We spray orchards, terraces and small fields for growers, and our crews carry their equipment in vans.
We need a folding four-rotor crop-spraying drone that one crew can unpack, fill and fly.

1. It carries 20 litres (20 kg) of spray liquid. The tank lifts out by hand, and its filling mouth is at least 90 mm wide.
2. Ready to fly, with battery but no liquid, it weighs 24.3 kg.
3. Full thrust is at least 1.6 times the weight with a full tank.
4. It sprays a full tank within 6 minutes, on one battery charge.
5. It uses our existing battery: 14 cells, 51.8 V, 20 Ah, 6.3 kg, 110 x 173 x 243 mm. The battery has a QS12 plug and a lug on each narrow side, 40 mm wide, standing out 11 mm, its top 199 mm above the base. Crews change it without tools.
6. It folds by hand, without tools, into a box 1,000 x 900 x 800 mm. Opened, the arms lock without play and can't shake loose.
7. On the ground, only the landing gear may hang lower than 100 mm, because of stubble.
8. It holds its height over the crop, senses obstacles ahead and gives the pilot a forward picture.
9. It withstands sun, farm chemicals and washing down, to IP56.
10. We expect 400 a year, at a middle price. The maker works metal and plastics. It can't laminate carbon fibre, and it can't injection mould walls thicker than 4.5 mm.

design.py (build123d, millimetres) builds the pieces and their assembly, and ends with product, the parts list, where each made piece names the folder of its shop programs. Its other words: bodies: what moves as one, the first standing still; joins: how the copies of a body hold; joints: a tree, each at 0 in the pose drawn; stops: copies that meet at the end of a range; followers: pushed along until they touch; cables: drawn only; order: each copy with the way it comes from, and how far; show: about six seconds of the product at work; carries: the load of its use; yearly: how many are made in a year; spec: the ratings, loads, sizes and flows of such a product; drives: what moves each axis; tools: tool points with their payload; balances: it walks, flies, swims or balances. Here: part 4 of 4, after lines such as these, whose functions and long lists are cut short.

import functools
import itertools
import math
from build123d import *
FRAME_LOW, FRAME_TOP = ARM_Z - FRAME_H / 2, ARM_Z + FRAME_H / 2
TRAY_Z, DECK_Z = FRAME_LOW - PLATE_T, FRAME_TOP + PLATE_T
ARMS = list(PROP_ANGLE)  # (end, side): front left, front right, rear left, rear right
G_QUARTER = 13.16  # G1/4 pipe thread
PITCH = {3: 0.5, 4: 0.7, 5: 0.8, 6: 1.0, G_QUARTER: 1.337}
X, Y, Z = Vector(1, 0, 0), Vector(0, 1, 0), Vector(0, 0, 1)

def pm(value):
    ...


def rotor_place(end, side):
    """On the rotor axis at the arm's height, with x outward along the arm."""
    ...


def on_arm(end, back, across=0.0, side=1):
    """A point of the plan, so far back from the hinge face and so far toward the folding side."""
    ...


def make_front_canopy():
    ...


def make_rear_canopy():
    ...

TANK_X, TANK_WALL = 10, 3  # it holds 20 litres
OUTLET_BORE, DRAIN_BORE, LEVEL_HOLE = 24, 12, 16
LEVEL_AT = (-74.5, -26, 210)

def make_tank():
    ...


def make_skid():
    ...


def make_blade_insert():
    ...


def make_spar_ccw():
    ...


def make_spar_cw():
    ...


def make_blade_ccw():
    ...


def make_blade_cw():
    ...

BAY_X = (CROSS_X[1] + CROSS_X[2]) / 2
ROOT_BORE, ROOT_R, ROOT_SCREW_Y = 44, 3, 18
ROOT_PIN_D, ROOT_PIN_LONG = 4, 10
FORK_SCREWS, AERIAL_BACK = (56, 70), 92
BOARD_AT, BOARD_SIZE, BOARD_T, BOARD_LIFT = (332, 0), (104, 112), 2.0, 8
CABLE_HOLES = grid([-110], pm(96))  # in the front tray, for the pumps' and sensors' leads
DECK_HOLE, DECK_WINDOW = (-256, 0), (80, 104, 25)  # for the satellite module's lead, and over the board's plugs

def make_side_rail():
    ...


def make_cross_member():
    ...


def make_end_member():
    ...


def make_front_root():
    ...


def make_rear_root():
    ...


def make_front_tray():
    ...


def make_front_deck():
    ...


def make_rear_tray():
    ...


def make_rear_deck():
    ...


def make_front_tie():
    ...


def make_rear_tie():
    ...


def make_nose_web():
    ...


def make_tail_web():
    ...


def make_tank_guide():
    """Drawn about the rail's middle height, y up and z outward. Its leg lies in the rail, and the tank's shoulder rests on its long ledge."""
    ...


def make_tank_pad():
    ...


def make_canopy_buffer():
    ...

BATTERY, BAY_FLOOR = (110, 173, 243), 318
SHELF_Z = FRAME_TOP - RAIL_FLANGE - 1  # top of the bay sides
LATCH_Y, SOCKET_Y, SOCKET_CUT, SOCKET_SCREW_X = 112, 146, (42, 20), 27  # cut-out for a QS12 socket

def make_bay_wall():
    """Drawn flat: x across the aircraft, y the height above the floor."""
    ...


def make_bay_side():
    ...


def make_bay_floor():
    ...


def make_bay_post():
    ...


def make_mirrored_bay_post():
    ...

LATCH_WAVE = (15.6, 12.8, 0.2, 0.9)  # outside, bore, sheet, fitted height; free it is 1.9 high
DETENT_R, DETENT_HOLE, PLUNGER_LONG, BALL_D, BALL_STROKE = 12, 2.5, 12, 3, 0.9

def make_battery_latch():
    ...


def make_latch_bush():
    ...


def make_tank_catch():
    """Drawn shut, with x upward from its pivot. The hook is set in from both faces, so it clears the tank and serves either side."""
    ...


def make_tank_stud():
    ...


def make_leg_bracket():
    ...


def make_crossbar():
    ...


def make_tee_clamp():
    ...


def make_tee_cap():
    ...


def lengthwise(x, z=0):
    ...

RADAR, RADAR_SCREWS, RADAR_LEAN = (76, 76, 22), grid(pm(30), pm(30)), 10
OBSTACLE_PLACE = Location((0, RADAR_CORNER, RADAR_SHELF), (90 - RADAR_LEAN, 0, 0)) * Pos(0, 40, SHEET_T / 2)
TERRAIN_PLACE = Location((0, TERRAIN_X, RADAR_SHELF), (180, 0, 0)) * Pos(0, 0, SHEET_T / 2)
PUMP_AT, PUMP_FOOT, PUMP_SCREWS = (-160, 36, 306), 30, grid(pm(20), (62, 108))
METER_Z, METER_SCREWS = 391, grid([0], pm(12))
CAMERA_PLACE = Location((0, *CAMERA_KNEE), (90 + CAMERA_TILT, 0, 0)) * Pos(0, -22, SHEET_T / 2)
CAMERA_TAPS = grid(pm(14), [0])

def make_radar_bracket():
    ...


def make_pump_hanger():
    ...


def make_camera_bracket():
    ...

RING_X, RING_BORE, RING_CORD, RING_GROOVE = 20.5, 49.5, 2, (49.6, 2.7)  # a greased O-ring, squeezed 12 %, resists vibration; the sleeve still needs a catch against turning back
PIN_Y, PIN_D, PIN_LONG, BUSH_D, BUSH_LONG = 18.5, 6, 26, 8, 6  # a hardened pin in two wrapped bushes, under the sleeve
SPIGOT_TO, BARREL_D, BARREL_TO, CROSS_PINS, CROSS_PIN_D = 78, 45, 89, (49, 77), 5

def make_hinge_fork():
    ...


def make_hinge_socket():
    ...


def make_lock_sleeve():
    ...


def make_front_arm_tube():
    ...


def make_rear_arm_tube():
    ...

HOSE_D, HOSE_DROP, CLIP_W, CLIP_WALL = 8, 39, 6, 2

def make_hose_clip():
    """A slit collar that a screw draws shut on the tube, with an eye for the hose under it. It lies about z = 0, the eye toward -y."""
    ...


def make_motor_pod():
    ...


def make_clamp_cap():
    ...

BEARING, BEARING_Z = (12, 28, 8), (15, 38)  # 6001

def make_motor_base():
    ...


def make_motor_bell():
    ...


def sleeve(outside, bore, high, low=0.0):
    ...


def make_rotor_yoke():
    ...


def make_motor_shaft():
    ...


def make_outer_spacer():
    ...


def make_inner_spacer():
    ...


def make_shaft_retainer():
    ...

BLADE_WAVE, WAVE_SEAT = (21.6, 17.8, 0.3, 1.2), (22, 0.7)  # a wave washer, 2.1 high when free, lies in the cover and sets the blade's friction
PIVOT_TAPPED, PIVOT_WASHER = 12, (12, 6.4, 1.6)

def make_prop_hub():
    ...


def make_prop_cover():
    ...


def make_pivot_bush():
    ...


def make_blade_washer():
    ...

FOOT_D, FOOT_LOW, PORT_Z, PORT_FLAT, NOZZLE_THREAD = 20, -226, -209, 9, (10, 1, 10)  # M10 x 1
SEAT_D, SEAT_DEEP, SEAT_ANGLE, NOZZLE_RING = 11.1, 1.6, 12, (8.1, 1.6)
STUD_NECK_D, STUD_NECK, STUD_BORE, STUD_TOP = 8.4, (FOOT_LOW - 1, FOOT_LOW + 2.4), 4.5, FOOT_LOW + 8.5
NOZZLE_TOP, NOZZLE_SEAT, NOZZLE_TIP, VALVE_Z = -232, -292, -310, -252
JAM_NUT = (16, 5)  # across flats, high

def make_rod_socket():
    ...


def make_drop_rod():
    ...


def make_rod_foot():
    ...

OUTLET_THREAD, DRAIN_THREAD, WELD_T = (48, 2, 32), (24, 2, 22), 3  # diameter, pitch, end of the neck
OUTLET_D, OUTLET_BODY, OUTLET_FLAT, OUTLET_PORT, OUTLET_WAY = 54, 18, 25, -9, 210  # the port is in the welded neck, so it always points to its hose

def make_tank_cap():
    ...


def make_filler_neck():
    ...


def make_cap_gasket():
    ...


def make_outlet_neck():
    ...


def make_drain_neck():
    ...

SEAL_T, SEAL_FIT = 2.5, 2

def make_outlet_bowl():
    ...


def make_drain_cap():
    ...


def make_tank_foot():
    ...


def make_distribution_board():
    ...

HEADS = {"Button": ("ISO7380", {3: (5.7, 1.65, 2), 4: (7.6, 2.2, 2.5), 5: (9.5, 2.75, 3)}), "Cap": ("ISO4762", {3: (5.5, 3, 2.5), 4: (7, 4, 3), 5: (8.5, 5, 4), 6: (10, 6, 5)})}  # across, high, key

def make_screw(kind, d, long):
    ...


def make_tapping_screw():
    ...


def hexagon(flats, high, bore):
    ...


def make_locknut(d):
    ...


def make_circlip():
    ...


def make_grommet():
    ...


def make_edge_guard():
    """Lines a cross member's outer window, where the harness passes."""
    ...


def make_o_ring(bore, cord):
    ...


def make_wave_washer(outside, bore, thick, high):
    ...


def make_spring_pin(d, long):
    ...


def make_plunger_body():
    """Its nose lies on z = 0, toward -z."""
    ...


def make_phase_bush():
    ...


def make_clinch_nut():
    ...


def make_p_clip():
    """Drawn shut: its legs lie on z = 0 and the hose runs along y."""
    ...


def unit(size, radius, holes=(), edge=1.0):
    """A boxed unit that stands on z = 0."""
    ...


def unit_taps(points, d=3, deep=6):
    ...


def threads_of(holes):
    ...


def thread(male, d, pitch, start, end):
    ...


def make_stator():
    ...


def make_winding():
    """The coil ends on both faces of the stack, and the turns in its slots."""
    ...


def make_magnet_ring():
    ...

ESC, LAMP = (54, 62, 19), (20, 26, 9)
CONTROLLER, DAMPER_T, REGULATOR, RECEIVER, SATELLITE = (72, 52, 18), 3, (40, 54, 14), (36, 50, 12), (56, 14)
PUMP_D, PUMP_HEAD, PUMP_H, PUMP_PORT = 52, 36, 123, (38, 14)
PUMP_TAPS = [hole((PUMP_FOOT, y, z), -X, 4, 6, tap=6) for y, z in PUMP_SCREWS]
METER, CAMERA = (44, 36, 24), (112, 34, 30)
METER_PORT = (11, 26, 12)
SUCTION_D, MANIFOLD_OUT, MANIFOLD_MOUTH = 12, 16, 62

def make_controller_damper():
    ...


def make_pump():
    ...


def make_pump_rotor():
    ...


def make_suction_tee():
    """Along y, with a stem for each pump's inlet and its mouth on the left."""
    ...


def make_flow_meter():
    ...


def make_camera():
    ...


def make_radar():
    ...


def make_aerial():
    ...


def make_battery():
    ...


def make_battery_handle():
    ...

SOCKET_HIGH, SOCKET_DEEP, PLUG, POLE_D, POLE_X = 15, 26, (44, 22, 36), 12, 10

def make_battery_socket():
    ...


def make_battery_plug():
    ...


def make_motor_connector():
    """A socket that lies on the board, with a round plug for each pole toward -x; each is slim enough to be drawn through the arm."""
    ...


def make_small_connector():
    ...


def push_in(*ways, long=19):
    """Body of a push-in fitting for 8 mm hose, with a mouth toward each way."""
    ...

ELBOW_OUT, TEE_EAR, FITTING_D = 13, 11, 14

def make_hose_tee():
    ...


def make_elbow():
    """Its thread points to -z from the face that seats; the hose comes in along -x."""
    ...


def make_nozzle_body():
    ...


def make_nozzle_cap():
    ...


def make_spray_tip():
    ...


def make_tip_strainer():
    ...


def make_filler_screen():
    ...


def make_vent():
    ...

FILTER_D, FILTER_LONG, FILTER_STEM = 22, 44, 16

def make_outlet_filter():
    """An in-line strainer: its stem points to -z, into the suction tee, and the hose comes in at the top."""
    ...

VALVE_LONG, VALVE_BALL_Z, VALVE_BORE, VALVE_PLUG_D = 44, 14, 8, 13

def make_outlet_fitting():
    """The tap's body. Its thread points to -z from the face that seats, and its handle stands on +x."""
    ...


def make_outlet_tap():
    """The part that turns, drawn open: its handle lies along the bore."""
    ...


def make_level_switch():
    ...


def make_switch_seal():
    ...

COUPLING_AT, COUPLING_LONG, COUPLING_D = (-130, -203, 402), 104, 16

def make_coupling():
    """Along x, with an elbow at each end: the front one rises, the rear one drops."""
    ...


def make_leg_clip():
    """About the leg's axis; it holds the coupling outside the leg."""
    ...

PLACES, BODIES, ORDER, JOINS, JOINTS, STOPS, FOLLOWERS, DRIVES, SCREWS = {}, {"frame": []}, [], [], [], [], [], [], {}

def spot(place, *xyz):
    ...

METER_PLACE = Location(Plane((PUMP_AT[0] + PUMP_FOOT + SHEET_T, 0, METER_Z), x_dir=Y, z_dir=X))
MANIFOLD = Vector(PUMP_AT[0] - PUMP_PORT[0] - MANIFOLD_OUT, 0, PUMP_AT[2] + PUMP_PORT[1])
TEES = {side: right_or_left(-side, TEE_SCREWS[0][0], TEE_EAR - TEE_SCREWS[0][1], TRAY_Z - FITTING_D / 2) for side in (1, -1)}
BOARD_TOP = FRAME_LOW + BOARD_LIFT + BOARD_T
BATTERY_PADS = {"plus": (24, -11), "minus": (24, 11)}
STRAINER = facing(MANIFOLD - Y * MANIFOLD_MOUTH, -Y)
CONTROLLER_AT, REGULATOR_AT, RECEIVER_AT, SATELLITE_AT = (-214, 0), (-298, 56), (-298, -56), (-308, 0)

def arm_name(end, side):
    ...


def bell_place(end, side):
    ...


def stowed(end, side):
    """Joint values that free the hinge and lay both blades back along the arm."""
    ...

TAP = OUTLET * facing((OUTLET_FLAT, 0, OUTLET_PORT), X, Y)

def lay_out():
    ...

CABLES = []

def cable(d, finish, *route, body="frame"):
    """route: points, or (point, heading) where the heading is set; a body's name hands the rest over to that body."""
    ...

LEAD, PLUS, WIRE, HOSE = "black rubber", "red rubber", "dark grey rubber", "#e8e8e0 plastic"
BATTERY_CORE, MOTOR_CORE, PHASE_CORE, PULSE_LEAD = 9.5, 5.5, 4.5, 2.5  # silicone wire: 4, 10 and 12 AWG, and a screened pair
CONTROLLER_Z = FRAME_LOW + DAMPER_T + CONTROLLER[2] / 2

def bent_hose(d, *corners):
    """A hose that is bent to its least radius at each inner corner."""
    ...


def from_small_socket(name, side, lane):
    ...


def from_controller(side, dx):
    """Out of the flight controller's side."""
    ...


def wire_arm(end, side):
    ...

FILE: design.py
def wire_frame():
    for (x, y), way, finish in zip(BATTERY_PADS.values(), pm(-1), (PLUS, LEAD)):
        pack, plug_top = (BAY_X + 28 + 6 * way, 68, BAY_FLOOR + BATTERY[2] + 9), (BAY_X + way * POLE_X, SOCKET_Y, SHELF_Z + SOCKET_HIGH + PLUG[2])
        cable(BATTERY_CORE, LEAD, (pack, Z), (BAY_X + 14 + 8 * way, 107, 614), (plug_top, -Z), body="battery")
        lane, pad = SOCKET_Y + way * BATTERY_CORE / 2, Vector(BOARD_AT[0] + x, y, BOARD_TOP)
        in_bay = [((257 + 5 * way, 108, 508), -Y), ((257 + 5 * way, 56 + 10 * way, 513), -Y), (pad + (-30, 0, 30), X), (pad, -Z)]
        cable(BATTERY_CORE, finish, ((BAY_X + SOCKET_CUT[0] / 2 - 0.3, lane, 497), X), ((220, lane, 499), X), *in_bay)
    for side, word in ((1, "right"), (-1, "left")):
        hole_y, pump_top = side * CABLE_HOLES[0][1], Vector(PUMP_AT[0], side * PUMP_AT[1], PUMP_AT[2] + PUMP_H)
        down = lambda dx, dy=0: ((CABLE_HOLES[0][0] + dx, hole_y + dy, TRAY_Z + 1), -Z)
        cable(4, LEAD, *from_small_socket(f"{word} pump", side, "pump"), (-108, side * 128, 500), down(0, side * 4), (-124, side * 84, 452), (-150, side * 60, 452), (pump_top + side * Y * 10, -Z))
        cable(PULSE_LEAD, WIRE, from_controller(side, 12), (-150, side * 84, 496), down(-4, side * 4), (-128, side * 90, 455), (-160, side * 66, 454), (pump_top - X * 10, -Z))
        port, meter = Vector(PUMP_AT[0] + PUMP_PORT[0], side * PUMP_AT[1], MANIFOLD.Z), spot(METER_PLACE, side * METER_PORT[0], 0, METER_PORT[2] + 2)
        seat, tee = Z * (METER_PORT[1] - 8), TEES[side].position
        bent_hose(HOSE_D, port - X * 8, port + X * 42, (-80, side * 28, 268), (-136, side * 18, 268), meter - Z * 42, meter - seat)  # it loops down, and rises into the meter
        bent_hose(HOSE_D, meter + seat, meter + Z * 43, (-121, side * 68, 455), tee - side * Y * 29, tee - side * Y * 12)
        aerial = Vector(*on_arm("front", AERIAL_BACK, -ROOT_SCREW_Y, side), FRAME_LOW - 14)
        cable(2, WIRE, (aerial + X * 3.5 - side * Y * 3.5, X - side * Y), (-215, side * 150, 464), (-135, side * 100, 462), (down(-4)[0], Z), (-135, side * 88, 494), (-250, side * 30 - 50, 503), ((RECEIVER_AT[0] + RECEIVER[0] / 2, RECEIVER_AT[1] + side * 12, FRAME_LOW + 6), -X))
    front, back, level = CONTROLLER_AT[0] - CONTROLLER[0] / 2, CONTROLLER_AT[0] + CONTROLLER[0] / 2, CONTROLLER_Z
    regulator, receiver = Vector(*REGULATOR_AT, FRAME_LOW + 7), Vector(RECEIVER_AT[0] + RECEIVER[0] / 2, RECEIVER_AT[1], FRAME_LOW + 6)
    cable(4, PLUS, *from_small_socket("regulator", 1, "regulator"), (-122, 132, 492), (-200, 80, 486), (regulator + X * REGULATOR[0] / 2, -X))
    for dy, finish in zip((2.5, 0, -2.5), (PLUS, "yellow rubber", LEAD)):
        cable(2, finish, (regulator + X * REGULATOR[0] / 2 + Y * (dy - 18), X), ((front, 16 + dy, level), X))
    for dy, finish in zip(pm(1.2), ("white rubber", LEAD)):
        cable(2, finish, (receiver + Y * (19 + dy), X), ((front, dy - 16, level), X))
    for dx, finish in zip(pm(2), (PLUS, LEAD)):
        cable(2, finish, (regulator + X * dx - Y * REGULATOR[1] / 2, -Y), ((RECEIVER_AT[0] + dx, RECEIVER_AT[1] + RECEIVER[1] / 2, FRAME_LOW + 7), -Y))
    cable(3, WIRE, ((SATELLITE_AT[0] + SATELLITE[0] / 2, 0, DECK_Z + 9), X), ((DECK_HOLE[0] - 11, 0, DECK_Z + 9), X), ((*DECK_HOLE, FRAME_TOP), -Z), ((front + 16, 0, level + CONTROLLER[2] / 2), X - Z))

    def to_controller(side, dx, dy, y):
        return [((CABLE_HOLES[0][0] + dx, side * CABLE_HOLES[0][1] + dy, TRAY_Z + 1), Z), (-122, side * 78, 496), ((back, y, level), -X)]

    lens = lengthwise(0) * CAMERA_PLACE
    cable(3, WIRE, (lens.position, -Plane(lens).z_dir), (-208, -12, 410), (-190, -76, 452), (-128, -94, 456), *to_controller(-1, 0, 4, 0)[:2], (-220, -54, 488), (receiver, -X))
    cable(3, WIRE, (spot(METER_PLACE, METER[0] / 2, 0, 10), Y), (-110, 70, 408), (-106, 94, 440), *to_controller(1, 4, -1, 10))
    cable(2, WIRE, ((TANK_X + LEVEL_AT[0] - 7, *LEVEL_AT[1:]), -X), (-92, -50, 260), (-100, -88, 400), *to_controller(-1, 4, 1, -10))
    for place, dy, near in ((OBSTACLE_PLACE, 2, [(-272, 10, 244), (-250, 60, 229)]), (TERRAIN_PLACE, -2, [(-214, 30, 232), (-242, 80, 232)])):
        radar = lengthwise(0) * place
        cable(3, LEAD, (radar.position, -Plane(radar).z_dir), *near, (-240, 140 + dy, 229), (-196, 182 + dy, 252), (-158, 168 + dy, 315), (-130, 150 + dy, 380), (-112, 110 + dy, 436), *to_controller(1, -dy, 0, dy))
    mouth, way = spot(TAP, 0, 0, VALVE_LONG), Plane(TAP).z_dir
    inlet, outlet = (Vector(COUPLING_AT) + sign * (X * (COUPLING_LONG / 2 - 9) - Z * 12) for sign in (1, -1))
    cable(SUCTION_D, HOSE, (mouth - way * 12, way), (mouth, way), (-86, -72, 178), (-86, -135, 280), (inlet - Z * 14, Z), (inlet, Z))
    bent_hose(SUCTION_D, outlet, outlet + Z * 49, (-258, -264, 455), *(spot(STRAINER, 0, 0, FILTER_LONG + dz) for dz in (17, -12)))


lay_out()
wire_frame()
for arm in ARMS:
    wire_arm(*arm)


def copies(name, piece):
    return [place * piece for place in PLACES[name]]


if __name__ == "__main__":
    assembly = Compound(children=[
        *copies("Side rail", make_side_rail()),  # Side rail
        *copies("Cross member", make_cross_member()),  # Cross member
        *copies("End member", make_end_member()),  # End member
        *copies("Front root", make_front_root()),  # Front root
        *copies("Rear root", make_rear_root()),  # Rear root
        *copies("Front tray", make_front_tray()),  # Front tray
        *copies("Front deck", make_front_deck()),  # Front deck
        *copies("Rear tray", make_rear_tray()),  # Rear tray
        *copies("Rear deck", make_rear_deck()),  # Rear deck
        *copies("Front tie", make_front_tie()),  # Front tie
        *copies("Rear tie", make_rear_tie()),  # Rear tie
        *copies("Nose web", make_nose_web()),  # Nose web
        *copies("Tail web", make_tail_web()),  # Tail web
        *copies("Tank guide", make_tank_guide()),  # Tank guide
        *copies("Tank pad", make_tank_pad()),  # Tank pad
        *copies("Canopy buffer", make_canopy_buffer()),  # Canopy buffer
        *copies("Bay wall", make_bay_wall()),  # Bay wall
        *copies("Bay side", make_bay_side()),  # Bay side

        *copies("Bay floor", make_bay_floor()),  # Bay floor
        *copies("Bay post", make_bay_post()),  # Bay post
        *copies("Mirrored bay post", make_mirrored_bay_post()),  # Mirrored bay post
        *copies("Battery latch", make_battery_latch()),  # Battery latch
        *copies("Latch bush", make_latch_bush()),  # Latch bush
        *copies("Tank catch", make_tank_catch()),  # Tank catch
        *copies("Leg bracket", make_leg_bracket()),  # Leg bracket
        *copies("Skid", make_skid()),  # Skid
        *copies("Crossbar", make_crossbar()),  # Crossbar
        *copies("Tee clamp", make_tee_clamp()),  # Tee clamp
        *copies("Tee cap", make_tee_cap()),  # Tee cap
        *copies("Radar bracket", make_radar_bracket()),  # Radar bracket
        *copies("Pump hanger", make_pump_hanger()),  # Pump hanger
        *copies("Camera bracket", make_camera_bracket()),  # Camera bracket
        *copies("Controller damper", make_controller_damper()),  # Controller damper
        *copies("Distribution board", make_distribution_board()),  # Distribution board
        *copies("Hinge fork", make_hinge_fork()),  # Hinge fork
        *copies("Hinge socket", make_hinge_socket()),  # Hinge socket
        *copies("Lock sleeve", make_lock_sleeve()),  # Lock sleeve
        *copies("Front arm tube", make_front_arm_tube()),  # Front arm tube
        *copies("Rear arm tube", make_rear_arm_tube()),  # Rear arm tube
        *copies("Hose clip", make_hose_clip()),  # Hose clip
        *copies("Motor pod", make_motor_pod()),  # Motor pod
        *copies("Clamp cap", make_clamp_cap()),  # Clamp cap
        *copies("Motor base", make_motor_base()),  # Motor base
        *copies("Motor bell", make_motor_bell()),  # Motor bell
        *copies("Rotor yoke", make_rotor_yoke()),  # Rotor yoke
        *copies("Motor shaft", make_motor_shaft()),  # Motor shaft
        *copies("Outer spacer", make_outer_spacer()),  # Outer spacer
        *copies("Inner spacer", make_inner_spacer()),  # Inner spacer
        *copies("Shaft retainer", make_shaft_retainer()),  # Shaft retainer
        *copies("Prop hub", make_prop_hub()),  # Prop hub
        *copies("Prop cover", make_prop_cover()),  # Prop cover
        *copies("Pivot bush", make_pivot_bush()),  # Pivot bush
        *copies("Blade washer", make_blade_washer()),  # Blade washer
        *copies("Blade insert", make_blade_insert()),  # Blade insert
        *copies("Blade spar CCW", make_spar_ccw()),  # Blade spar CCW
        *copies("Blade spar CW", make_spar_cw()),  # Blade spar CW
        *copies("Blade CCW", make_blade_ccw()),  # Blade CCW
        *copies("Blade CW", make_blade_cw()),  # Blade CW
        *copies("Rod socket", make_rod_socket()),  # Rod socket
        *copies("Drop rod", make_drop_rod()),  # Drop rod
        *copies("Rod foot", make_rod_foot()),  # Rod foot
        *copies("Front canopy", make_front_canopy()),  # Front canopy
        *copies("Rear canopy", make_rear_canopy()),  # Rear canopy
        *copies("Tank", make_tank()),  # Tank
        *copies("Filler neck", make_filler_neck()),  # Filler neck
        *copies("Tank cap", make_tank_cap()),  # Tank cap
        *copies("Cap gasket", make_cap_gasket()),  # Cap gasket
        *copies("Outlet neck", make_outlet_neck()),  # Outlet neck
        *copies("Drain neck", make_drain_neck()),  # Drain neck
        *copies("Outlet bowl", make_outlet_bowl()),  # Outlet bowl
        *copies("Drain cap", make_drain_cap()),  # Drain cap
        *copies("Tank foot", make_tank_foot()),  # Tank foot
        *copies("Tank stud", make_tank_stud()),  # Tank stud
        *copies("Tapping screw", make_tapping_screw()),  # Tapping screw
        *copies("Locknut M3", make_locknut(3)),  # Locknut M3
        *copies("Locknut M4", make_locknut(4)),  # Locknut M4
        *copies("Washer M6", sleeve(*PIVOT_WASHER)),  # Washer M6
        *copies("Latch spring", make_wave_washer(*LATCH_WAVE)),  # Latch spring
        *copies("Plunger", make_plunger_body()),  # Plunger
        *copies("Plunger ball", Sphere(BALL_D / 2)),  # Plunger ball
        *copies("Standoff", Part() + hexagon(5.5, BOARD_LIFT, 3)),  # Standoff
        *copies("Grommet", make_grommet()),  # Grommet
        *copies("Hinge pin", sleeve(PIN_D - 0.02, 0, PIN_LONG)),  # Hinge pin
        *copies("Hinge bush", sleeve(BUSH_D, PIN_D + 0.02, BUSH_LONG)),  # Hinge bush
        *copies("Cross pin", make_spring_pin(CROSS_PIN_D, BARREL_D)),  # Cross pin
        *copies("Root pin", make_spring_pin(ROOT_PIN_D, ROOT_PIN_LONG)),  # Root pin
        *copies("Bearing outer ring", sleeve(BEARING[1], 17.3, BEARING[2])),  # Bearing outer ring
        *copies("Bearing inner ring", sleeve(17.1, BEARING[0], BEARING[2])),  # Bearing inner ring
        *copies("Circlip", make_circlip()),  # Circlip
        *copies("Wave washer", make_wave_washer(*BLADE_WAVE)),  # Wave washer
        *copies("Phase bush", make_phase_bush()),  # Phase bush
        *copies("Lock ring", make_o_ring(RING_BORE, RING_CORD)),  # Lock ring
        *copies("Clinch nut", make_clinch_nut()),  # Clinch nut
        *copies("Edge guard", make_edge_guard()),  # Edge guard
        *copies("P-clip", make_p_clip()),  # P-clip
        *copies("Stator", make_stator()),  # Stator
        *copies("Winding", make_winding()),  # Winding
        *copies("Magnet ring", make_magnet_ring()),  # Magnet ring
        *copies("Motor controller", unit(ESC, 18)),  # Motor controller
        *copies("Lamp", unit(LAMP, 6, edge=2.5)),  # Lamp
        *copies("Hose elbow", make_elbow()),  # Hose elbow
        *copies("Hose connector", push_in(X, -X, long=24)),  # Hose connector
        *copies("Hose tee", make_hose_tee()),  # Hose tee
        *copies("Nozzle body", make_nozzle_body()),  # Nozzle body
        *copies("Tip strainer", make_tip_strainer()),  # Tip strainer
        *copies("Spray tip", make_spray_tip()),  # Spray tip
        *copies("Nozzle cap", make_nozzle_cap()),  # Nozzle cap
        *copies("Jam nut", Part() + hexagon(*JAM_NUT, NOZZLE_THREAD[0])),  # Jam nut
        *copies("Nozzle ring", make_o_ring(*NOZZLE_RING)),  # Nozzle ring
        *copies("Pump", make_pump()),  # Pump
        *copies("Pump rotor", make_pump_rotor()),  # Pump rotor
        *copies("Flow meter", make_flow_meter()),  # Flow meter
        *copies("Suction tee", make_suction_tee()),  # Suction tee
        *copies("Quick coupling", make_coupling()),  # Quick coupling
        *copies("Leg clip", make_leg_clip()),  # Leg clip
        *copies("Camera", make_camera()),  # Camera
        *copies("Radar", make_radar()),  # Radar
        *copies("Aerial", make_aerial()),  # Aerial
        *copies("Flight controller", unit(CONTROLLER, 4)),  # Flight controller
        *copies("Regulator", unit(REGULATOR, 3)),  # Regulator
        *copies("Receiver", unit(RECEIVER, 3)),  # Receiver
        *copies("Satellite module", unit((SATELLITE[0], SATELLITE[0], SATELLITE[1]), 24, edge=3)),  # Satellite module
        *copies("Motor connector", make_motor_connector()),  # Motor connector
        *copies("Small connector", make_small_connector()),  # Small connector
        *copies("Battery socket", make_battery_socket()),  # Battery socket
        *copies("Battery", make_battery()),  # Battery
        *copies("Battery handle", make_battery_handle()),  # Battery handle
        *copies("Battery plug", make_battery_plug()),  # Battery plug
        *copies("Filler screen", make_filler_screen()),  # Filler screen
        *copies("Vent", make_vent()),  # Vent
        *copies("Outlet filter", make_outlet_filter()),  # Outlet filter
        *copies("Bowl seal", sleeve(OUTLET_THREAD[0] - 0.5, OUTLET_BORE + 12, SEAL_T)),  # Bowl seal
        *copies("Drain seal", sleeve(DRAIN_THREAD[0] - 0.5, DRAIN_BORE + 2, SEAL_T)),  # Drain seal
        *copies("Outlet fitting", make_outlet_fitting()),  # Outlet fitting
        *copies("Outlet tap", make_outlet_tap()),  # Outlet tap
        *copies("Level switch", make_level_switch()),  # Level switch
        *copies("Switch seal", make_switch_seal()),  # Switch seal
        *copies("Button screw M3x5", make_screw("Button", 3, 5)),  # Button screw M3x5
        *copies("Button screw M3x6", make_screw("Button", 3, 6)),  # Button screw M3x6
        *copies("Button screw M3x8", make_screw("Button", 3, 8)),  # Button screw M3x8
        *copies("Button screw M3x12", make_screw("Button", 3, 12)),  # Button screw M3x12
        *copies("Button screw M3x25", make_screw("Button", 3, 25)),  # Button screw M3x25
        *copies("Button screw M4x6", make_screw("Button", 4, 6)),  # Button screw M4x6
        *copies("Button screw M4x8", make_screw("Button", 4, 8)),  # Button screw M4x8
        *copies("Button screw M4x10", make_screw("Button", 4, 10)),  # Button screw M4x10
        *copies("Button screw M4x12", make_screw("Button", 4, 12)),  # Button screw M4x12
        *copies("Button screw M4x16", make_screw("Button", 4, 16)),  # Button screw M4x16
        *copies("Button screw M4x25", make_screw("Button", 4, 25)),  # Button screw M4x25
        *copies("Button screw M4x35", make_screw("Button", 4, 35)),  # Button screw M4x35
        *copies("Button screw M5x8", make_screw("Button", 5, 8)),  # Button screw M5x8
        *copies("Cap screw M3x8", make_screw("Cap", 3, 8)),  # Cap screw M3x8
        *copies("Cap screw M3x20", make_screw("Cap", 3, 20)),  # Cap screw M3x20
        *copies("Cap screw M3x30", make_screw("Cap", 3, 30)),  # Cap screw M3x30
        *copies("Cap screw M4x12", make_screw("Cap", 4, 12)),  # Cap screw M4x12
        *copies("Cap screw M4x30", make_screw("Cap", 4, 30)),  # Cap screw M4x30
        *copies("Cap screw M5x12", make_screw("Cap", 5, 12)),  # Cap screw M5x12
        *copies("Cap screw M6x12", make_screw("Cap", 6, 12)),  # Cap screw M6x12
    ])


def made(folder, material, finish, **more):
    return {"folder": folder, "material": material, "finish": finish, **more}


def bought(what, finish, grams, **more):
    return {"bought": what, "finish": finish, "grams": grams, **more}


def neck_thread(male, sizes, body):
    d, pitch, long = sizes
    return thread(male, d, pitch, (0, 0, -body - 4), (0, 0, -long))


def every(joint, value, end=None):
    return {f"{arm_name(*arm)} {joint}": value for arm in ARMS if end in (None, arm[0])}


STOWED = {joint: value for arm in ARMS for joint, value in stowed(*arm).items()}
SPRAYING, PACKED = 4 * 360, {"front": 135, "rear": 122}
THRUST, BLADE_PULL = 210, 4500  # of one rotor at full power, and of one blade on its pivot
NOZZLE = "quarter-turn spray nozzle with adjustable stud M10 x 1, drip valve, 100 mesh strainer, bayonet cap and flat-fan tip 110-03, 1.2 L/min at 3 bar"
COUPLING = "valved quick coupling for 12 mm hose, both halves shut when parted, with two elbows and its tube clip"
PACK = "smart lithium battery pack 14S 51.8 V 20 Ah 20C in a hard plastic case, with protection board, thermistor, handle and QS12 plug"
BALL_VALVE = "mini ball valve G1/4 with swivel stud and O-ring, 12 mm push-in tube, 10 bar"
PLUNGER = "ball plunger M5 x 12, slot, stainless steel, 6 to 12 N"
product = {
    "name": "Folding four-rotor crop sprayer, 20 L",
    "yearly": 400,
    "pieces": {
        "Side rail": made("side_rail", "aluminium 6063-T6", "black anodised"),
        "Cross member": made("cross_member", "aluminium 6061-T6", "black anodised"),
        "End member": made("end_member", "aluminium 6061-T6", "black anodised"),
        "Front root": made("front_root", "aluminium 6061-T6", "black anodised"),
        "Rear root": made("rear_root", "aluminium 6061-T6", "black anodised"),
        "Front tray": made("front_tray", "aluminium 6061-T6", "black anodised"),
        "Front deck": made("front_deck", "aluminium 6061-T6", "black anodised"),
        "Rear tray": made("rear_tray", "aluminium 6061-T6", "black anodised"),
        "Rear deck": made("rear_deck", "aluminium 6061-T6", "black anodised"),
        "Front tie": made("front_tie", "aluminium 5052-H32", "black anodised"),
        "Rear tie": made("rear_tie", "aluminium 5052-H32", "black anodised"),
        "Nose web": made("nose_web", "aluminium 5052-H32", "black anodised"),
        "Tail web": made("tail_web", "aluminium 5052-H32", "black anodised"),
        "Tank guide": made("tank_guide", "acetal (POM)", "black plastic"),
        "Tank pad": made("tank_pad", "foam", "black foam"),
        "Canopy buffer": made("canopy_buffer", "rubber EPDM", "black rubber"),
        "Bay wall": made("bay_wall", "aluminium 5052-H32", "black anodised"),
        "Bay side": made("bay_side", "aluminium 5052-H32", "black anodised"),
        "Bay floor": made("bay_floor", "aluminium 5052-H32", "black anodised"),
        "Bay post": made("bay_post", "acetal (POM)", "black plastic"),
        "Mirrored bay post": made("mirrored_bay_post", "acetal (POM)", "black plastic"),
        "Battery latch": made("battery_latch", "acetal (POM)", "black plastic"),
        "Latch bush": made("latch_bush", "stainless steel 303", "stainless steel"),
        "Tank catch": made("tank_catch", "aluminium 6061-T6", "black anodised"),
        "Leg bracket": made("leg_bracket", "aluminium 6061-T6", "black anodised"),
        "Skid": made("skid", "aluminium 6061-T6", "black paint"),
        "Crossbar": made("crossbar", "aluminium 6061-T6", "black paint"),
        "Tee clamp": made("tee_clamp", "aluminium 6061-T6", "black anodised"),
        "Tee cap": made("tee_cap", "aluminium 6061-T6", "black anodised"),
        "Radar bracket": made("radar_bracket", "aluminium 5052-H32", "black anodised"),
        "Pump hanger": made("pump_hanger", "aluminium 5052-H32", "black anodised"),
        "Camera bracket": made("camera_bracket", "aluminium 5052-H32", "black anodised"),
        "Controller damper": made("controller_damper", "foam", "black foam"),
        "Distribution board": made("distribution_board", "FR4", "black plastic"),
        "Hinge fork": made("hinge_fork", "aluminium 6061-T6", "black anodised"),
        "Hinge socket": made("hinge_socket", "aluminium 6061-T6", "black anodised"),
        "Lock sleeve": made("lock_sleeve", "aluminium 6061-T6", "black anodised"),
        "Front arm tube": made("front_arm_tube", "aluminium 6061-T6", "black anodised"),
        "Rear arm tube": made("rear_arm_tube", "aluminium 6061-T6", "black anodised"),
        "Hose clip": made("hose_clip", "PA6", "black plastic"),
        "Motor pod": made("motor_pod", "aluminium 6061-T6", "black anodised"),
        "Clamp cap": made("clamp_cap", "aluminium 6061-T6", "black anodised"),
        "Motor base": made("motor_base", "aluminium 6061-T6", "black anodised"),
        "Motor bell": made("motor_bell", "aluminium 6061-T6", "black anodised"),
        "Rotor yoke": made("rotor_yoke", "mild steel S235", "black paint"),
        "Motor shaft": made("motor_shaft", "stainless steel 420", "stainless steel"),
        "Outer spacer": made("outer_spacer", "aluminium 6061-T6", "aluminium"),
        "Inner spacer": made("inner_spacer", "aluminium 6061-T6", "aluminium"),
        "Shaft retainer": made("shaft_retainer", "stainless steel 303", "stainless steel"),
        "Prop hub": made("prop_hub", "aluminium 6061-T6", "black anodised"),
        "Prop cover": made("prop_cover", "aluminium 6061-T6", "black anodised"),
        "Pivot bush": made("pivot_bush", "stainless steel 303", "stainless steel"),
        "Blade washer": made("blade_washer", "acetal (POM)", "white plastic"),
        "Blade insert": made("blade_insert", "aluminium 7075-T6", "aluminium"),
        "Blade spar CCW": made("blade_spar_ccw", "PA6-GF30", "#3a3a3e plastic"),
        "Blade spar CW": made("blade_spar_cw", "PA6-GF30", "#3a3a3e plastic"),
        "Blade CCW": made("blade_ccw", "PA6-GF30", "#3a3a3e plastic"),
        "Blade CW": made("blade_cw", "PA6-GF30", "#3a3a3e plastic"),
        "Rod socket": made("rod_socket", "aluminium 6061-T6", "black anodised"),
        "Drop rod": made("drop_rod", "aluminium 6061-T6", "black anodised"),
        "Rod foot": made("rod_foot", "acetal (POM)", "black plastic"),
        "Front canopy": made("front_canopy", "ASA", "#f0dc0a plastic"),
        "Rear canopy": made("rear_canopy", "ASA", "#f0dc0a plastic"),
        "Tank": made("tank", "HDPE", "#e6e6e4 plastic"),
        "Filler neck": made("filler_neck", "HDPE", "#e6e6e4 plastic"),
        "Tank cap": made("tank_cap", "PP", "black plastic"),
        "Cap gasket": made("cap_gasket", "rubber EPDM", "black rubber"),
        "Outlet neck": made("outlet_neck", "HDPE", "black plastic", threads=[neck_thread(True, OUTLET_THREAD, OUTLET_BODY)]),
        "Drain neck": made("drain_neck", "HDPE", "black plastic", threads=[neck_thread(True, DRAIN_THREAD, WELD_T)]),
        "Outlet bowl": made("outlet_bowl", "acetal (POM)", "black plastic", threads=[neck_thread(False, OUTLET_THREAD, OUTLET_BODY)]),
        "Drain cap": made("drain_cap", "acetal (POM)", "black plastic", threads=[neck_thread(False, DRAIN_THREAD, WELD_T)]),
        "Tank foot": made("tank_foot", "HDPE", "black plastic"),
        "Tank stud": made("tank_stud", "HDPE", "black plastic"),
        "Tapping screw": {"bought": "TAPPING 3.5x13", "finish": "stainless steel"},
        "Locknut M3": {"bought": "ISO10511 M3", "finish": "stainless steel"},
        "Locknut M4": {"bought": "ISO10511 M4", "finish": "stainless steel"},
        "Washer M6": {"bought": "ISO7089 M6", "finish": "stainless steel"},
        "Latch spring": bought("wave spring washer for bearing 625, 15.6 x 12.8 x 0.2, 20 N", "steel", 0.1, material="stainless spring steel 301", flexible=True),
        "Plunger": bought(PLUNGER, "stainless steel", 1.4, threads=[thread(True, 5, PITCH[5], (0, 0, 0), (0, 0, PLUNGER_LONG))]),
        "Plunger ball": bought(PLUNGER, "stainless steel", 0.11),
        "Standoff": bought("hexagon standoff M3 x 8, female-female", "brass", 1, material="brass C360", threads=[thread(False, 3, 0.5, (0, 0, 0), (0, 0, BOARD_LIFT))]),
        "Grommet": bought("rubber grommet for a 20 mm hole, 20 x 15, 1.5 mm panel", "black rubber", 1.9, material="rubber", flexible=True),
        "Hinge pin": bought("hardened stainless dowel pin 6 h8 x 26", "stainless steel", 6, material="stainless steel 420"),
        "Hinge bush": bought("wrapped composite bush 6 x 8 x 6, bronze backed", "bronze", 1),
        "Cross pin": bought("spring pin ISO 8752 5 x 45, stainless", "stainless steel", 4, material="stainless spring steel 301"),
        "Root pin": bought("spring pin ISO 8752 4 x 10, stainless", "stainless steel", 0.6, material="stainless spring steel 301"),
        "Bearing outer ring": {"bought": "BEARING 6001"},
        "Bearing inner ring": {"bought": "BEARING 6001"},
        "Circlip": bought("internal circlip DIN 472 28 x 1.2", "blackened steel", 2, material="spring steel", flexible=True),
        "Wave washer": bought("wave spring washer for bearing 608, 21.6 x 17.8 x 0.3, 30 N", "steel", 0.28, material="stainless spring steel 301", flexible=True),
        "Phase bush": bought("nylon push-in cable bush for an 8 mm hole, 5.5 bore", "black plastic", 0.2, material="PA6"),
        "Lock ring": {"bought": "ORING 49.5x2", "material": "rubber NBR"},
        "Clinch nut": {"bought": "CLINCH M3", "finish": "stainless steel"},
        "Edge guard": bought("rubber edge guard for 8 mm plate, 160 long", "black rubber", 5, material="rubber EPDM"),
        "P-clip": bought("nylon P-clip 8 mm, 10 wide, M4, black", "black plastic", 0.75, material="PA6"),
        "Stator": bought("wound stator 96 x 16, 36 slots, 105 rpm/V, 100 A, with its magnet ring", "dark grey steel", 250),
        "Winding": bought("wound stator 96 x 16, 36 slots, 105 rpm/V, 100 A, with its magnet ring", "copper", 120),
        "Magnet ring": bought("wound stator 96 x 16, 36 slots, 105 rpm/V, 100 A, with its magnet ring", "nickel", 70),
        "Motor controller": bought("potted field-oriented motor controller 14S 120 A, IP67", "black plastic", 120),
        "Lamp": bought("green LED navigation lamp 5 V 1 W, IP67", "#19e05a plastic", 6),
        "Hose elbow": bought("push-in elbow M6 with sealing ring, 8 mm tube, swivelling, 10 bar", "black plastic", 8, threads=[thread(True, 6, 1, (0, 0, 0), (0, 0, -5))]),
        "Hose connector": bought("push-in straight connector, 8 mm tube", "black plastic", 6),
        "Hose tee": bought("push-in tee with fixing ear, 8 mm tube", "black plastic", 9),
        "Nozzle body": bought(NOZZLE, "black plastic", 30, material="PP", threads=[thread(True, *NOZZLE_THREAD[:2], (0, 0, a), (0, 0, b)) for a, b in ((NOZZLE_TOP, STUD_NECK[0]), (STUD_NECK[1], STUD_TOP))]),
        "Tip strainer": bought(NOZZLE, "blue plastic", 2, material="PP"),
        "Spray tip": bought(NOZZLE, "#f2b705 plastic", 2, material="acetal (POM)"),
        "Nozzle cap": bought(NOZZLE, "#f2b705 plastic", 8, material="PP"),
        "Jam nut": {"bought": "ISO4035 M10x1", "finish": "stainless steel"},
        "Nozzle ring": {"bought": "ORING 8.1x1.6", "material": "rubber EPDM"},
        "Pump": bought("diaphragm pump with brushless motor 44 to 61 V 60 W, 3.5 bar, IP67", "black plastic", 308, threads=threads_of(PUMP_TAPS)),
        "Pump rotor": bought("diaphragm pump with brushless motor 44 to 61 V 60 W, 3.5 bar, IP67", "steel", 80),
        "Flow meter": bought("twin turbine flow meter 5 V, 0.3 to 6 L/min, IP67", "black plastic", 60, threads=threads_of(unit_taps(METER_SCREWS))),
        "Suction tee": bought("plug-in twin-stem manifold, 12 mm tube", "black plastic", 18),
        "Quick coupling": bought(COUPLING, "black plastic", 35),
        "Leg clip": bought(COUPLING, "black plastic", 5),
        "Camera": bought("FPV camera with two LED lamps 12 V 8 W, IP67", "black plastic", 90, threads=threads_of(unit_taps(CAMERA_TAPS))),
        "Radar": bought("24 GHz ranging radar 12 V 2 W, CAN, IP67", "black plastic", 95, threads=threads_of(unit_taps(RADAR_SCREWS))),
        "Aerial": bought("2.4 GHz rod aerial with M4 stud and lead", "black plastic", 12, threads=[thread(True, 4, 0.7, (0, 0, 0), (0, 0, 6))]),
        "Flight controller": bought("agricultural flight controller 5 V 5 W with gyroscopes, accelerometers and barometer, in a sealed case, IP67", "black anodised", 87),
        "Regulator": bought("power module 60 V in, 5 V 3 A and 12 V 3 A out, fused, potted, IP67", "black plastic", 41),
        "Receiver": bought("2.4 GHz control and video receiver 12 V 3 W with a camera port, IP67", "black plastic", 45),
        "Satellite module": bought("satellite receiver with compass 5 V 0.5 W, IP67", "black plastic", 45),
        "Motor connector": bought("sealed two-pole board socket with two keyed, locking 12 mm plugs, 120 A, IP67", "black plastic", 18),
        "Small connector": bought("sealed two-pole board socket with keyed, locking plug, 10 A, IP67", "black plastic", 3),
        "Battery socket": bought("QS12 sealed anti-spark panel socket 250 A, 400 A peak", "black plastic", 50),
        "Battery": bought(PACK, "#cfcfca plastic", 6215),
        "Battery handle": bought(PACK, "dark grey plastic", 40),
        "Battery plug": bought(PACK, "black plastic", 45),
        "Filler screen": bought("filler strainer basket 104 mm, 40 mesh", "white plastic", 30, material="PP"),
        "Vent": bought("snap-in tank breather valve 8 mm", "light grey plastic", 2, material="TPE"),
        "Outlet filter": bought("in-line strainer 50 mesh, 12 mm stem and push-in tube", "black plastic", 10, material="PP"),
        "Bowl seal": bought("flat seal 36 x 47.5 x 2.5", "black rubber", 2, material="rubber EPDM"),
        "Drain seal": bought("flat seal 14 x 23.5 x 2.5", "black rubber", 1, material="rubber EPDM"),
        "Outlet fitting": bought(BALL_VALVE, "black plastic", 12, material="acetal (POM)", threads=[thread(True, G_QUARTER, PITCH[G_QUARTER], (0, 0, 0), (0, 0, -9))]),
        "Outlet tap": bought(BALL_VALVE, "black plastic", 4, material="acetal (POM)"),
        "Level switch": bought("side-mount float switch with two-pin socket and push-in rubber seal, 16 mm", "black plastic", 9, material="PP"),
        "Switch seal": bought("side-mount float switch with two-pin socket and push-in rubber seal, 16 mm", "black rubber", 3, material="rubber EPDM"),
        **{name: {"bought": f"{HEADS[kind][0]} M{d}x{long}", "finish": "stainless steel"} for name, (kind, d, long) in SCREWS.items()},
    },
    "bodies": BODIES,
    "joins": JOINS,
    "joints": JOINTS,
    "stops": STOPS,
    "followers": FOLLOWERS,
    "drives": DRIVES,
    "tools": [{"on": "Tank-1", "at": [TANK_X, 0, 400], "payload_kg": 20}],
    "balances": True,
    "cables": CABLES,
    "order": ORDER,
    "show": [
        {"move": {**every("rotor", SPRAYING), "right pump": SPRAYING, "left pump": SPRAYING}, "seconds": 3, "steady": True},
        {"move": {joint: value + SPRAYING * ("rotor" in joint) for joint, value in STOWED.items()}, "seconds": 1},
        {"move": every("fold", PACKED["rear"], "rear"), "seconds": 0.9},
        {"move": every("fold", PACKED["front"], "front"), "seconds": 0.9},
        {"move": every("fold", 0, "front"), "seconds": 0.6},
        {"move": every("fold", 0, "rear"), "seconds": 0.6},
        {"move": {joint: SPRAYING * ("rotor" in joint) for joint in STOWED}, "seconds": 0.8},
    ],
    "carries": [{"on": ["Tank-1"], "newtons": 200}],
    "spec": {
        "grams": 24300,
        "volts": 51.8,
        "ip": 56,  # each unit and plug is sealed and the board is varnished; the boxed frame and the canopies keep jets off them
        "size": [None, None, 700],
        "loads": [
            *({"on": f"Motor base-{k}", "newtons": THRUST, "way": [0, 0, 1]} for k in (1, 3)),
            {"on": "Pivot bush-1", "newtons": BLADE_PULL, "way": Plane(bell_place(*ARMS[0])).x_dir},
            *({"in": name, "bar": 0.05} for name in ("Tank-1", "Tank cap-1")),  # it is vented: only the liquid's head
        ],
        "flows": [
            {"of": "water", "bar": 0.05, "in": [TANK_X, 0, 400], "out": spot(TAP, 0, 0, VALVE_LONG - 4), "open": {"tap": 0}, "shut": {"tap": 90}, "bore": 7},
            {"of": "water", "bar": 3.5, "in": spot(rotor_place(*ARMS[0]), -PORT_FLAT - ELBOW_OUT, 0, PORT_Z + 6), "out": spot(rotor_place(*ARMS[0]), 0, 0, NOZZLE_TIP + 3), "bore": 1},
        ],
    },
}
